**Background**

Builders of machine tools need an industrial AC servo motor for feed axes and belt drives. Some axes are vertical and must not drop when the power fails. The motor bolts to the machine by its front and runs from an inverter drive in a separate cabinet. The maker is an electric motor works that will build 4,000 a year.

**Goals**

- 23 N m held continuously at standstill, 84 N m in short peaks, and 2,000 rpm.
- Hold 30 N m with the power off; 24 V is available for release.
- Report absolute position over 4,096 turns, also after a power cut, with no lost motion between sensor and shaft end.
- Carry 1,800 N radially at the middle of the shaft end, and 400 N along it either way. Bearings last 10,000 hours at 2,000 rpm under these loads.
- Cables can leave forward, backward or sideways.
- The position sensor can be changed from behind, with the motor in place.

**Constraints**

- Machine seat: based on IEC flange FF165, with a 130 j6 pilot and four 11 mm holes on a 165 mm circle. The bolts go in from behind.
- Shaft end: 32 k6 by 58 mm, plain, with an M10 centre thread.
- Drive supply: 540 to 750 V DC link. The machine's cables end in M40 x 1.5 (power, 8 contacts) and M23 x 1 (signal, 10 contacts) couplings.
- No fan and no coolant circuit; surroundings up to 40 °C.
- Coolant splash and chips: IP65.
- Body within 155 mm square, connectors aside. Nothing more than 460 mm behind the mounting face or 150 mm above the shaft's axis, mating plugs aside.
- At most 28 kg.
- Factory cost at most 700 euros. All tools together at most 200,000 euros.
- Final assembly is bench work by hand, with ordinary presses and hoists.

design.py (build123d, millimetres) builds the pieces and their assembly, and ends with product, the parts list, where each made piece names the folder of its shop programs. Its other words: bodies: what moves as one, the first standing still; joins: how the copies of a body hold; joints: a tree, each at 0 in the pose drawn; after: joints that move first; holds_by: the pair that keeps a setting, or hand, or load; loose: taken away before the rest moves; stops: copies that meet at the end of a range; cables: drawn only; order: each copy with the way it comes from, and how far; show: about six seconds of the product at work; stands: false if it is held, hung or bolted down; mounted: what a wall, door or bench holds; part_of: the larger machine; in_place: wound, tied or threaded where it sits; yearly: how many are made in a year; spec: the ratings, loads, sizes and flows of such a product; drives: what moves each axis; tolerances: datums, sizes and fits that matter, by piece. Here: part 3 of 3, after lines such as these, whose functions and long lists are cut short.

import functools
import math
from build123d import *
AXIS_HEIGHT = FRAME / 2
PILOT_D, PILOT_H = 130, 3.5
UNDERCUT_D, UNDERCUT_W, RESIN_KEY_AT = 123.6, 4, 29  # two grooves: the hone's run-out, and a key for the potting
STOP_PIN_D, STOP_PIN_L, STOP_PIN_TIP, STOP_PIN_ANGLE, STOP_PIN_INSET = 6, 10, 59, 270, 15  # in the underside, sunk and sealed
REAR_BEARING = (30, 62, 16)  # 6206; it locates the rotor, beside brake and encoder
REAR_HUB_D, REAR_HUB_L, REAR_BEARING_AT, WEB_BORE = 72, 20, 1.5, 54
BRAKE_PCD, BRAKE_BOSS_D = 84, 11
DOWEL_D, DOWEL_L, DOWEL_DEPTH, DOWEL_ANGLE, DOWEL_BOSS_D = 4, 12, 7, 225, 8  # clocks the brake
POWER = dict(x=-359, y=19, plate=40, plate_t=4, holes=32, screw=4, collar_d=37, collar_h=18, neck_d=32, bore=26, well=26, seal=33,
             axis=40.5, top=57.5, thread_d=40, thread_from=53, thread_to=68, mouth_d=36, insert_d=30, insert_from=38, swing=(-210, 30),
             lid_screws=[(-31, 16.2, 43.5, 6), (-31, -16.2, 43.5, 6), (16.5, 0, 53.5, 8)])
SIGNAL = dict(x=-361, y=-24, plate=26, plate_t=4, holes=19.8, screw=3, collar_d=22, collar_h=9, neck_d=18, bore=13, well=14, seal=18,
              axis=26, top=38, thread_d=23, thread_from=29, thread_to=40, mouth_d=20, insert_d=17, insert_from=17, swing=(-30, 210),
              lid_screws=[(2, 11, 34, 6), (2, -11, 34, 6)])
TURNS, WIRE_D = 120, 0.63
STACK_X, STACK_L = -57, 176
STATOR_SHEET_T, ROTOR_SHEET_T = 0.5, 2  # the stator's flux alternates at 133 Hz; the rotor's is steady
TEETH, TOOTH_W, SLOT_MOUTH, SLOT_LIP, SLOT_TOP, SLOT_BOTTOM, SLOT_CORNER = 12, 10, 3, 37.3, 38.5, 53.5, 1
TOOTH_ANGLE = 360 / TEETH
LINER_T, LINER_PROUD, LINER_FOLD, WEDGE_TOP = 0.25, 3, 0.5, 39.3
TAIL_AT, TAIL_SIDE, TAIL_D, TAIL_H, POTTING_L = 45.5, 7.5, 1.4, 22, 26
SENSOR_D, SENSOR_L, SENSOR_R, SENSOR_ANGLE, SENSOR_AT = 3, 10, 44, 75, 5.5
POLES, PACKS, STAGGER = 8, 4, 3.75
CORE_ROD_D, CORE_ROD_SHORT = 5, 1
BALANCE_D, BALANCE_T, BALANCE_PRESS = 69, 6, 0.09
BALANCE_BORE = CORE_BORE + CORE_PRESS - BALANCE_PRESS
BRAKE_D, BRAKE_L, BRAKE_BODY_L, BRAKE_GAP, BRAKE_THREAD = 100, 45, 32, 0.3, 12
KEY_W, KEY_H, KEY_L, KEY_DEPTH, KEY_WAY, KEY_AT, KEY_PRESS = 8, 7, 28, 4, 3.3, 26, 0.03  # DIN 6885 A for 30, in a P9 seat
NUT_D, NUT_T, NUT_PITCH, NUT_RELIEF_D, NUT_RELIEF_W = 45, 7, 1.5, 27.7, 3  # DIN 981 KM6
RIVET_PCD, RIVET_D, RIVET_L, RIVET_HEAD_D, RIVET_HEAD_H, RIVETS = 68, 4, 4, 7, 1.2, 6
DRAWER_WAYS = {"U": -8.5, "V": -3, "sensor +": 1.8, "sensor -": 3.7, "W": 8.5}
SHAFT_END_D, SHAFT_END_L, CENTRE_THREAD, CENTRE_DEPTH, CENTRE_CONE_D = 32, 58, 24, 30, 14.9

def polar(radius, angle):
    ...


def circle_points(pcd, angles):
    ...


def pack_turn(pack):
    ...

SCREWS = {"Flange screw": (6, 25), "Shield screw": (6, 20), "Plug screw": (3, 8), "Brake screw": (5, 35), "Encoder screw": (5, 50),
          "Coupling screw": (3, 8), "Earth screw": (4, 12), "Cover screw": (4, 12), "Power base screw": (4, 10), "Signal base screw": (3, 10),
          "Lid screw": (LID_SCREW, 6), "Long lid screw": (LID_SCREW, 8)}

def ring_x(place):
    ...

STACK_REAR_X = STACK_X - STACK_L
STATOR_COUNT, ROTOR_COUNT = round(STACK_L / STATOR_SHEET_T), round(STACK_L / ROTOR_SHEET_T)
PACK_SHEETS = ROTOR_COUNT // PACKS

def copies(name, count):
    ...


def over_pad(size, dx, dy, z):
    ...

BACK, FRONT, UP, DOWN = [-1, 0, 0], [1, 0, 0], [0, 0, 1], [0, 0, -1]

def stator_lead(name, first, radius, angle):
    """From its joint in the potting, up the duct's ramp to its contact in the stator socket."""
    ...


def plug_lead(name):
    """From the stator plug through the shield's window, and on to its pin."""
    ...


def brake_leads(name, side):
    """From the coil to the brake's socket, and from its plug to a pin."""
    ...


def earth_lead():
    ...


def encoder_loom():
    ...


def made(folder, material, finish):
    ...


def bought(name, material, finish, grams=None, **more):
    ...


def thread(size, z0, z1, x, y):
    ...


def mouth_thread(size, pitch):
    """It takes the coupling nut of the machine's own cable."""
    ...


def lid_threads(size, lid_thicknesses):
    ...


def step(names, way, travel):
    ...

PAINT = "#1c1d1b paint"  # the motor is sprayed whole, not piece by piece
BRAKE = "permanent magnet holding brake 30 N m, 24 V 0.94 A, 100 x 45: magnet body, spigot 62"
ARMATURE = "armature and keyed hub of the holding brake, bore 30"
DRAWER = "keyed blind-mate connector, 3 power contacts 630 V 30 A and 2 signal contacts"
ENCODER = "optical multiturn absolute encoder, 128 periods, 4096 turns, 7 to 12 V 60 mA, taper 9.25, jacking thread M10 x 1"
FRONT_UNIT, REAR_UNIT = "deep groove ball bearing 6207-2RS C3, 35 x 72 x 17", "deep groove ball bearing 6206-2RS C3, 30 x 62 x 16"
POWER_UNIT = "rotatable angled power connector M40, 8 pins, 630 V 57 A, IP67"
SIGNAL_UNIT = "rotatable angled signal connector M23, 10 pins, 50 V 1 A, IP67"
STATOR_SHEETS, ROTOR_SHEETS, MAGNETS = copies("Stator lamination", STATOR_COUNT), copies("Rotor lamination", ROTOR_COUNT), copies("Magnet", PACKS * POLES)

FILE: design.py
LINERS, COILS, RINGS = copies("Slot liner", TEETH), copies("Coil", TEETH), ["Star ring-1", *copies("Ring separator", 3), *copies("Phase ring", 3)]
WEDGES, STOP_PINS, CORE_RODS = copies("Slot wedge", TEETH), copies("Stop pin", 2), copies("Core rod", 2)
FRONT_BEARING_PARTS = ["Front bearing inner-1", "Front bearing outer-1"]
REAR_BEARING_PARTS = ["Rear bearing inner-1", "Rear bearing outer-1"]
BRAKE_FIXED, BRAKE_TURNING = ["Brake body-1", "Brake inner pole-1", "Brake bobbin-1", "Brake coil-1", "Brake magnet-1", "Brake socket-1"], ["Brake hub-1", "Brake flat spring-1", "Brake armature-1"]
BRAKE_RIVETS = copies("Brake rivet", RIVETS)
POWER_LID_SCREWS, SIGNAL_LID_SCREWS = ["Lid screw-1", "Lid screw-2", "Long lid screw-1"], ["Lid screw-3", "Lid screw-4"]
POWER_CONTACTS, SIGNAL_CONTACTS = copies("Power pin", 4) + copies("Control pin", 4), copies("Signal pin", 10)
POWER_TURNING = ["Power elbow-1", "Power lid-1", "Power thread sleeve-1", "Power insert-1", "Power swivel O-ring-1", *POWER_CONTACTS]
SIGNAL_TURNING = ["Signal elbow-1", "Signal lid-1", "Signal thread sleeve-1", "Signal insert-1", "Signal swivel O-ring-1", *SIGNAL_CONTACTS]

product = {
    "name": "Synchronous servo motor, 140 mm frame, 23 N m, with brake and multiturn encoder",
    "yearly": 4000,
    "pieces": {
        "Housing tube": made("housing_tube", "aluminium 6063-T6", PAINT),
        "Front flange": made("front_flange", "aluminium A356", "aluminium"),
        "Rear shield": made("rear_shield", "aluminium A356", PAINT),
        "Encoder cover": made("encoder_cover", "aluminium A380", PAINT),
        "Stator lamination": made("stator_lamination", "electrical steel M400-50A", "steel"),
        "Rotor lamination": made("rotor_lamination", "steel DC01", "steel"),
        "End insulator": made("end_insulator", "PPS-GF40", "#d9d2b8 plastic"),
        "Lead duct": made("lead_duct", "PPS-GF40", "#d9d2b8 plastic"),
        "Star ring": made("star_ring", "copper", "copper"),
        "Phase ring": made("phase_ring", "copper", "copper"),
        "Ring separator": made("ring_separator", "PPS-GF40", "#d9d2b8 plastic"),
        "Shaft": made("shaft", "steel C45", "steel"),
        "Balancing ring": made("balancing_ring", "aluminium 6061-T6", "aluminium"),
        "Rating plate": made("rating_plate", "PET", "#d2d2cc plastic"),
        "Stock label": made("stock_label", "PET", "#efe6c8 plastic"),
        "Warning label": made("warning_label", "PET", "#e6cf3c plastic"),
        "Slot liner": bought(f"creased slot liner, aramid paper laminate {LINER_T}, class 180, {STACK_L + 2 * LINER_PROUD} long", "aramid paper", "#e8e0c4 plastic", 3),
        "Slot wedge": bought(f"slot wedge, glass epoxy profile 10 x 1.7, class 180, {STACK_L + 2 * LINER_PROUD} long", "glass fibre", "#b9c27a plastic", 4),
        "Stop pin": {"bought": f"ISO2338 {STOP_PIN_D}x{STOP_PIN_L}", "finish": "stainless steel"},
        "Core rod": bought(f"ground rod {CORE_ROD_D} h9, {STACK_L - CORE_ROD_SHORT} long", "stainless steel 304", "steel", 27),
        "Stator socket": bought(f"{DRAWER}: socket", "PPS-GF40", "black plastic", 9),
        "Stator plug": bought(f"{DRAWER}: right-angle plug", "PPS-GF40", "black plastic", 9),
        "Coil": bought(f"enamelled copper wire {WIRE_D} class 180, {TURNS} turns", "copper", "copper", 141),
        "Potting": bought("two-part filled epoxy potting resin, class 180", "epoxy resin", "#8a5a1e plastic", 520),
        "Temperature sensor": bought("temperature sensor KTY84-130 in a sleeve, 2 mA", "glass", "white plastic"),
        "Magnet": bought("arc magnet NdFeB N38UH, nickel plated, 44 x 22 x 3", "NdFeB", "nickel", 22),
        "Bandage": bought("glass banding tape, resin impregnated, 0.15 x 10", "glass fibre", "#c9c08a plastic", 21),
        "Front bearing inner": bought(FRONT_UNIT, "bearing steel 100Cr6", "steel", 85),
        "Front bearing outer": bought(FRONT_UNIT, "bearing steel 100Cr6", "steel", 205),
        "Rear bearing inner": bought(REAR_UNIT, "bearing steel 100Cr6", "steel", 60),
        "Rear bearing outer": bought(REAR_UNIT, "bearing steel 100Cr6", "steel", 140),
        "Retaining ring": bought("circlip DIN 471 35 x 1.5", "spring steel", "blackened steel", 4, flexible=True),
        "Wave spring": bought("wave spring washer 71 x 61 x 1.3, 3 waves, free 5.2, 530 N at 3", "spring steel", "blackened steel", 11, flexible=True),
        "Lock nut": bought("slotted lock nut DIN 981 KM6, M30 x 1.5, with locking patch", "steel", "steel", 43,
                           threads=[{"male": False, "d": REAR_BEARING[0], "pitch": NUT_PITCH, "from": [0, 0, 0], "to": [0, 0, NUT_T]}]),
        "Shaft seal": bought("radial shaft seal DIN 3760 A 35 x 52 x 7 FKM", "rubber FKM", "#7a3a26 rubber", 15),
        "Case O-ring": bought("ORING 120x2", "rubber FKM", "black rubber"),
        "Cover O-ring": bought("ORING 95.5x1.5", "rubber FKM", "black rubber"),
        "Brake body": bought(BRAKE, "steel", "zinc steel", 950, threads=[thread(5, 0, BRAKE_THREAD, x, y) for x, y in circle_points(BRAKE_PCD, range(0, 360, 90))]),
        "Brake inner pole": bought(BRAKE, "steel", "zinc steel", 270),
        "Brake coil": bought(BRAKE, "copper", "copper", 100),
        "Brake bobbin": bought(BRAKE, "PA6-GF30", "black plastic", 8),
        "Brake rivet": bought(ARMATURE, "steel", "steel"),
        "Brake magnet": bought(BRAKE, "NdFeB", "nickel", 41),
        "Brake armature": bought(ARMATURE, "steel", "blackened steel", 220),
        "Brake flat spring": bought(ARMATURE, "spring steel", "steel", 12),
        "Brake hub": bought(ARMATURE, "steel", "steel", 410),
        "Brake socket": bought(BRAKE, "PA6-GF30", "black plastic", 3),
        "Brake plug": bought("keyed 2-pole round plug with crimp contacts, 50 V 3 A", "PA6-GF30", "white plastic", 1),
        "Brake key": bought(f"parallel key DIN 6885 A {KEY_W} x {KEY_H} x {KEY_L}", "steel C45", "steel", 12),
        "Brake dowel": {"bought": f"ISO2338 {DOWEL_D}x{DOWEL_L}", "finish": "steel"},
        "Brake shim": bought("shim ring DIN 988 30 x 42 x 0.5", "steel", "steel", 3),
        "Lead sleeve": bought("silicone heat-shrink sleeve 12 to 7, cut 16 long", "silicone", "grey rubber", 1),
        "Loom grommet": bought("cable grommet for a 14 bore and a 3.5 cable, 6 long", "silicone", "black rubber", 1),
        "Encoder body": bought(ENCODER, "aluminium", "aluminium", 160),
        "Encoder coupling": bought(ENCODER, "stainless spring steel 301", "steel", 3),
        "Encoder shaft": bought(ENCODER, "stainless steel 304", "steel", 50),
        "Encoder board": bought(ENCODER, "FR4", "#1f6b35 plastic", 15),
        "Encoder cap": bought(ENCODER, "aluminium", "aluminium", 20),
        "Encoder plug": bought("keyed 12-pole board plug with crimp contacts", "PA6", "#3c78c8 plastic", 2),
        "Earth lug": bought("crimp flag ring terminal M4, 2.5 mm2", "copper", "tin", 2),
        "Earth washer": bought("serrated lock washer DIN 6798 A 4.3", "spring steel", "zinc steel"),
        "Power base": bought(POWER_UNIT, "zinc", PAINT, 50),
        "Power elbow": bought(POWER_UNIT, "zinc", PAINT, 200, threads=lid_threads(POWER, (2, 2, 4))),
        "Power lid": bought(POWER_UNIT, "zinc", PAINT, 80),
        "Power thread sleeve": bought(POWER_UNIT, "brass", "#b4ae8c metal", 44, **mouth_thread(POWER, 1.5)),
        "Power insert": bought(POWER_UNIT, "PA6-GF30 V0", "black plastic", 13),
        "Power friction sleeve": bought(POWER_UNIT, "acetal (POM)", "white plastic", 1),
        "Power swivel O-ring": bought(POWER_UNIT, "rubber FKM", "black rubber"),
        "Power base O-ring": bought(POWER_UNIT, "rubber FKM", "black rubber"),
        "Power pin": bought(POWER_UNIT, "brass", "gold", 3),
        "Control pin": bought(POWER_UNIT, "brass", "gold", 1),
        "Signal base": bought(SIGNAL_UNIT, "zinc", PAINT, 14),
        "Signal elbow": bought(SIGNAL_UNIT, "zinc", PAINT, 90, threads=lid_threads(SIGNAL, (2, 2))),
        "Signal lid": bought(SIGNAL_UNIT, "zinc", PAINT, 25),
        "Signal thread sleeve": bought(SIGNAL_UNIT, "brass", "#b4ae8c metal", 13, **mouth_thread(SIGNAL, 1)),
        "Signal insert": bought(SIGNAL_UNIT, "PA6-GF30 V0", "black plastic", 3),
        "Signal friction sleeve": bought(SIGNAL_UNIT, "acetal (POM)", "white plastic"),
        "Signal swivel O-ring": bought(SIGNAL_UNIT, "rubber FKM", "black rubber"),
        "Signal base O-ring": bought(SIGNAL_UNIT, "rubber FKM", "black rubber"),
        "Signal pin": bought(SIGNAL_UNIT, "brass", "gold"),
        "Shaft cap": bought("dipped soft vinyl cap 32 x 65", "TPE", "#d42410 plastic", 20),
        # Every screw but the earth screw carries a locking patch to DIN 267-28, which these names leave out
        **{name: {"bought": f"ISO4762 M{size}x{length}", "finish": "zinc steel" if name == "Earth screw" else "blackened steel"} for name, (size, length) in SCREWS.items()},
    },
    "bodies": {
        "frame": ["Housing tube-1"],
        "rotor": ["Shaft-1", *ROTOR_SHEETS, *MAGNETS, "Bandage-1", *copies("Balancing ring", 2), "Front bearing inner-1", "Rear bearing inner-1",
                  *CORE_RODS, "Retaining ring-1", "Lock nut-1", "Brake key-1", "Brake shim-1", *BRAKE_TURNING, *BRAKE_RIVETS, "Encoder shaft-1", "Encoder screw-1"],
        "cap": ["Shaft cap-1"],
        "power elbow": POWER_TURNING + POWER_LID_SCREWS,
        "signal elbow": SIGNAL_TURNING + SIGNAL_LID_SCREWS,
    },
    "joins": [
        # The stack is shrunk in, its first sheets over the hone's run-out; at any heat the stop pins carry the torque
        *[[sheet, "Housing tube-1", "press"] for sheet in STATOR_SHEETS[round(UNDERCUT_W / STATOR_SHEET_T):]],
        *[[stop, "Housing tube-1", "press"] for stop in STOP_PINS],
        *[[sheet, neighbour, "weld"] for sheet, neighbour in zip(STATOR_SHEETS, STATOR_SHEETS[1:])],  # laser seams along the grooves
        *[[sheet, "Shaft-1", "press"] for sheet in ROTOR_SHEETS],
        *[[sheet, neighbour, "glue"] for sheet, neighbour in zip(ROTOR_SHEETS, ROTOR_SHEETS[1:])],  # bonded into one core, on its rods
        *[[rod, ROTOR_SHEETS[ROTOR_COUNT // 2], "glue"] for rod in CORE_RODS],  # along the whole core
        *[[ring, "Shaft-1", "press"] for ring in copies("Balancing ring", 2)],
        *[[magnet, ROTOR_SHEETS[k // POLES * PACK_SHEETS + PACK_SHEETS // 2], "glue"] for k, magnet in enumerate(MAGNETS)],  # along its whole pack
        *[["Bandage-1", magnet, "glue"] for magnet in MAGNETS],  # its own resin
        *[[piece, "Potting-1", "glue"] for piece in [*COILS, *LINERS, *WEDGES, *copies("End insulator", 2), *RINGS, "Temperature sensor-1", "Lead duct-1", "Housing tube-1"]],
        *[["Lead duct-1", piece, "glue"] for piece in ("Housing tube-1", "Stator socket-1")],
        *[[coil, "Star ring-1", "solder"] for coil in COILS],
        *[[coil, f"Phase ring-{(k - 1) % 3 + 1}", "solder"] for k, coil in enumerate(COILS)],
        ["Front bearing inner-1", "Shaft-1", "press"],
        ["Rear bearing inner-1", "Shaft-1", "press"],
        ["Retaining ring-1", "Shaft-1", "snap"],
        ["Brake key-1", "Shaft-1", "press"],
        ["Brake dowel-1", "Rear shield-1", "press"],
        ["Brake socket-1", "Brake body-1", "press"],
        *[[rivet, "Brake hub-1" if k >= RIVETS / 2 else "Brake armature-1", "press"] for k, rivet in enumerate(BRAKE_RIVETS)],  # they are upset
        ["Shaft seal-1", "Front flange-1", "press"],
        ["Loom grommet-1", "Rear shield-1", "press"],
        # Contacts and inserts latch in place
        *[[pin, "Power insert-1", "press"] for pin in POWER_CONTACTS],
        *[[pin, "Signal insert-1", "press"] for pin in SIGNAL_CONTACTS],
        *[[f"{unit} {part}-1", f"{unit} elbow-1", "press"] for unit in ("Power", "Signal") for part in ("insert", "thread sleeve")],
        ["Encoder plug-1", "Encoder board-1", "press"],  # its contacts grip, and a latch keeps it
        ["Brake plug-1", "Brake socket-1", "press"],  # likewise
        *[[film, "Housing tube-1", "glue"] for film in ["Rating plate-1", "Rating plate-2", "Stock label-1", "Warning label-1"]],
    ],
    "joints": [
        {"name": "shaft", "type": "hinge", "on": "frame", "moves": "rotor", "at": [0, 0, AXIS_HEIGHT], "axis": FRONT},
        {"name": "cap", "type": "slide", "on": "rotor", "moves": "cap", "at": [0, 0, AXIS_HEIGHT], "axis": FRONT, "range": [0, 80], "loose": True},
        {"name": "power swivel", "type": "hinge", "on": "frame", "moves": "power elbow", "at": over_pad(POWER, 0, 0, 0), "axis": UP, "range": POWER["swing"],
         "after": {"signal swivel": 90}, "holds_by": ["Power friction sleeve-1", "Power elbow-1"]},
        {"name": "signal swivel", "type": "hinge", "on": "frame", "moves": "signal elbow", "at": over_pad(SIGNAL, 0, 0, 0), "axis": UP, "range": SIGNAL["swing"],
         "after": {"power swivel": -90}, "holds_by": ["Signal friction sleeve-1", "Signal elbow-1"]},
    ],
    "stops": [
        *[{"joint": "power swivel", "at": end, "between": ["Power elbow-1", "Power base-1"]} for end in POWER["swing"]],
        *[{"joint": "signal swivel", "at": end, "between": ["Signal elbow-1", "Signal base-1"]} for end in SIGNAL["swing"]],
    ],
    "drives": [{"joint": "shaft", "by": ["Coil-1", "Magnet-1"], "rated": 23, "peak": 84, "speed": 12000, "brake": True}],
    # Every rail comes from the drive in its cabinet, which also holds the stop circuit: it brakes, drops the 24 V and blocks the torque.
    #   U, V, W: inverter on a 540 to 750 V bus, 9.1 A, 45 A peak; power pins 1 to 3, three leads of 2.5 mm2, stator plug and socket, phase rings, coils, star ring
    #   Earth: power pin 4, a lead of 2.5 mm2, the earth lug on the shield's bare spot face
    #   Brake: 24 V 0.94 A from the drive's brake output; control pins 1 and 4, two leads of 0.5 mm2, brake plug and socket
    #   Winding sensor: 2 mA from the drive's temperature input; control pins 2 and 3, two leads of 0.5 mm2, stator plug and socket
    #   Encoder: 7 to 12 V 60 mA, sine, cosine and serial data to the drive's encoder input; signal pins, an eight-core loom, the encoder plug
    "cables": [
        *[stator_lead(name, ring_x(k), TAIL_AT, k * TOOTH_ANGLE) for k, name in enumerate("UVW", 1)],
        *[stator_lead(name, STACK_REAR_X - SENSOR_AT - SENSOR_L, SENSOR_R, SENSOR_ANGLE + side) for name, side in (("sensor +", -1), ("sensor -", 1))],
        *[plug_lead(name) for name in DRAWER_WAYS],
        earth_lead(),
        *brake_leads("brake +", -1),
        *brake_leads("brake -", 1),
        encoder_loom(),
    ],
    "order": [
        {"group": "stator", "steps": [
            {"put": STATOR_SHEETS[:1]},
            *[step(sheet, FRONT, 5) for sheet in STATOR_SHEETS[1:]],
            step(LINERS, FRONT, 186),
            step("End insulator-1", FRONT, 20),
            step("End insulator-2", BACK, 20),
            {"put": COILS, "in_place": "wound"},
            step(WEDGES, FRONT, 196),
            step("Star ring-1", BACK, 20),
            *[step(f"{name}-{k}", BACK, 20) for k in (1, 2, 3) for name in ("Ring separator", "Phase ring")],
        ]},
        {"group": "duct", "steps": [{"put": ["Lead duct-1"]}, step("Stator socket-1", BACK, 10)]},
        {"group": "core", "steps": [
            {"put": ROTOR_SHEETS[:1]},
            *[step(sheet, BACK, 5) for sheet in ROTOR_SHEETS[1:]],
            step(CORE_RODS, BACK, STACK_L + 5),
        ]},
        # The shield is wired on the bench, with both its sides open, and stays wired for service
        {"group": "shield", "steps": [
            {"put": ["Rear shield-1"]},
            step("Case O-ring-2", FRONT, 25),
            step("Brake dowel-1", FRONT, 15),
            step("Stator plug-1", FRONT, 25),
            step(copies("Plug screw", 2), FRONT, 25),
            *[step(piece, BACK, 60) for piece in ("Earth washer-1", "Earth lug-1", "Earth washer-2", "Earth screw-1")],
            step(["Lead sleeve-1", "Loom grommet-1"], UP, 30),
            step(["Signal base-1", "Signal friction sleeve-1", "Signal base O-ring-1"], UP, 10),
            step(["Power base-1", "Power friction sleeve-1", "Power base O-ring-1"], UP, 20),
            step([f"{unit} base screw-{k}" for unit in ("Signal", "Power") for k in (2, 3)], UP, 30),
            step([piece for piece in SIGNAL_TURNING if piece != "Signal lid-1"], UP, 20),
            step([piece for piece in POWER_TURNING if piece != "Power lid-1"], UP, 40),
            step([f"{unit} base screw-{k}" for unit in ("Signal", "Power") for k in (1, 4)], UP, 70),
            step(["Signal lid-1", "Power lid-1"], UP, 30),  # once the leads' pins are latched into the inserts
            step(POWER_LID_SCREWS + SIGNAL_LID_SCREWS, UP, 25),
            step(REAR_BEARING_PARTS, FRONT, 30),
            step(BRAKE_FIXED, FRONT, 35),
            step(copies("Brake screw", 4), BACK, 90),
            step("Brake plug-1", BACK, 60),
        ]},
        {"group": "housing", "steps": [
            {"put": ["Housing tube-1"]},
            step(STOP_PINS, DOWN, 15),
            step("@stator", FRONT, 246),  # into the hot tube, its keyway along the pins
            step("Temperature sensor-1", BACK, 110),
            step("@duct", BACK, 90),
            {"put": ["Potting-1"], "in_place": "poured"},
        ]},
        {"group": "flange", "steps": [{"put": ["Front flange-1"]}, step("Case O-ring-1", BACK, 20), step("Wave spring-1", BACK, 25)]},
        {"group": "cover", "steps": [{"put": ["Encoder cover-1"]}, step("Cover O-ring-1", FRONT, 10)]},
        # The motor is built on its shaft: the nest carries the shaft itself, so that neither bearing is pressed on through the other's balls
        {"put": ["Shaft-1"]},
        step("Balancing ring-1", BACK, 306),
        step("@core", BACK, 296),  # it goes on hot
        *[step(magnet, [0, *polar(1, pack_turn(k // POLES) + k * 360 / POLES)], 20) for k, magnet in enumerate(MAGNETS)],
        step("Balancing ring-2", BACK, 120),
        {"put": ["Bandage-1"], "in_place": "wound"},
        step("Brake key-1", [0, 1, 0], 15),
        step([*BRAKE_TURNING, *BRAKE_RIVETS], BACK, 80),
        step("Brake shim-1", BACK, 30),
        step("@shield", BACK, 70),  # pressed on by the bearing's inner ring
        step("Lock nut-1", BACK, 70),  # the brake's gap lies open here, and a feeler gauge checks it
        # From here the shaft stands on its rear end face, screwed down on a post that reaches through the shield's open pot
        step("@housing", FRONT, 406),  # a jig keeps the bore off the magnets until the flange is on; the stator plug mates in the last 8 mm
        step(copies("Shield screw", 4), BACK, 70),
        step(FRONT_BEARING_PARTS, FRONT, 100),  # pressed on by its inner ring, against the post; the housing hangs free
        step("Retaining ring-1", FRONT, 80),
        step("@flange", FRONT, 100),
        step(copies("Flange screw", 8), FRONT, 40),
        step("Shaft seal-1", FRONT, 80),
        step(["Encoder body-1", "Encoder coupling-1", "Encoder shaft-1", "Encoder board-1", "Encoder cap-1"], BACK, 70),
        step("Encoder screw-1", BACK, 80),
        step(copies("Coupling screw", 2), BACK, 60),
        step("Encoder plug-1", BACK, 20),
        step("@cover", BACK, 20),
        step(copies("Cover screw", 4), BACK, 20),
        step(["Rating plate-1", "Stock label-1"], [0, -1, 0], 10),
        step(["Rating plate-2", "Warning label-1"], [0, 1, 0], 10),
        step("Shaft cap-1", FRONT, 80),
    ],
    "show": [
        {"move": {"cap": 80}, "seconds": 0.8},
        {"move": {"power swivel": -180, "signal swivel": 180}, "seconds": 1.4},
        {"move": {"shaft": 1440}, "seconds": 2, "steady": True},
        {"move": {"shaft": 1080}, "seconds": 0.8},
        {"move": {"power swivel": 0, "signal swivel": 0}, "seconds": 1.2},
    ],
    "part_of": "machine tool, with its servo drive and cables",
    "stands": False,
    "mounted": ["Front flange-1"],
    "tolerances": {
        "Shaft": {"features": [{"at": [SHAFT_END_D / 2, 0, SHAFT_END_L / 3], "size": "js6"}]},  # 32 k6, drawn at the middle of its band
        "Front flange": {"features": [{"at": [PILOT_D / 2, 0, PILOT_H / 2], "size": [-0.011, 0.014]}]},  # 130 j6
        "Rear shield": {"features": [{"at": [REAR_BEARING[1] / 2, 0, REAR_HUB_L / 2], "size": "H7"}]},  # the locating bearing's seat
        "Balancing ring": {"features": [{"at": [BALANCE_BORE / 2, 0, BALANCE_T / 2], "size": "JS7"}]},  # it stays tight on a hot rotor
    },
    "spec": {
        "grams": 26500,
        "volts": 480,
        "ip": 65,
        "mates": [["Front flange-1", "PCD 165"], ["Shaft-1", "M10"], ["Power thread sleeve-1", "M40x1.5"], ["Signal thread sleeve-1", "M23x1"]],
        "loads": [{"joint": "shaft", "newton_metres": 84}, {"on": "Shaft-1", "newtons": 1800, "way": DOWN, "at": [SHAFT_END_L / 2, 0, AXIS_HEIGHT]},
                  {"on": "Shaft-1", "newtons": 400, "way": BACK, "at": [SHAFT_END_L, 0, AXIS_HEIGHT + SHAFT_END_D / 3]}],
    },
}
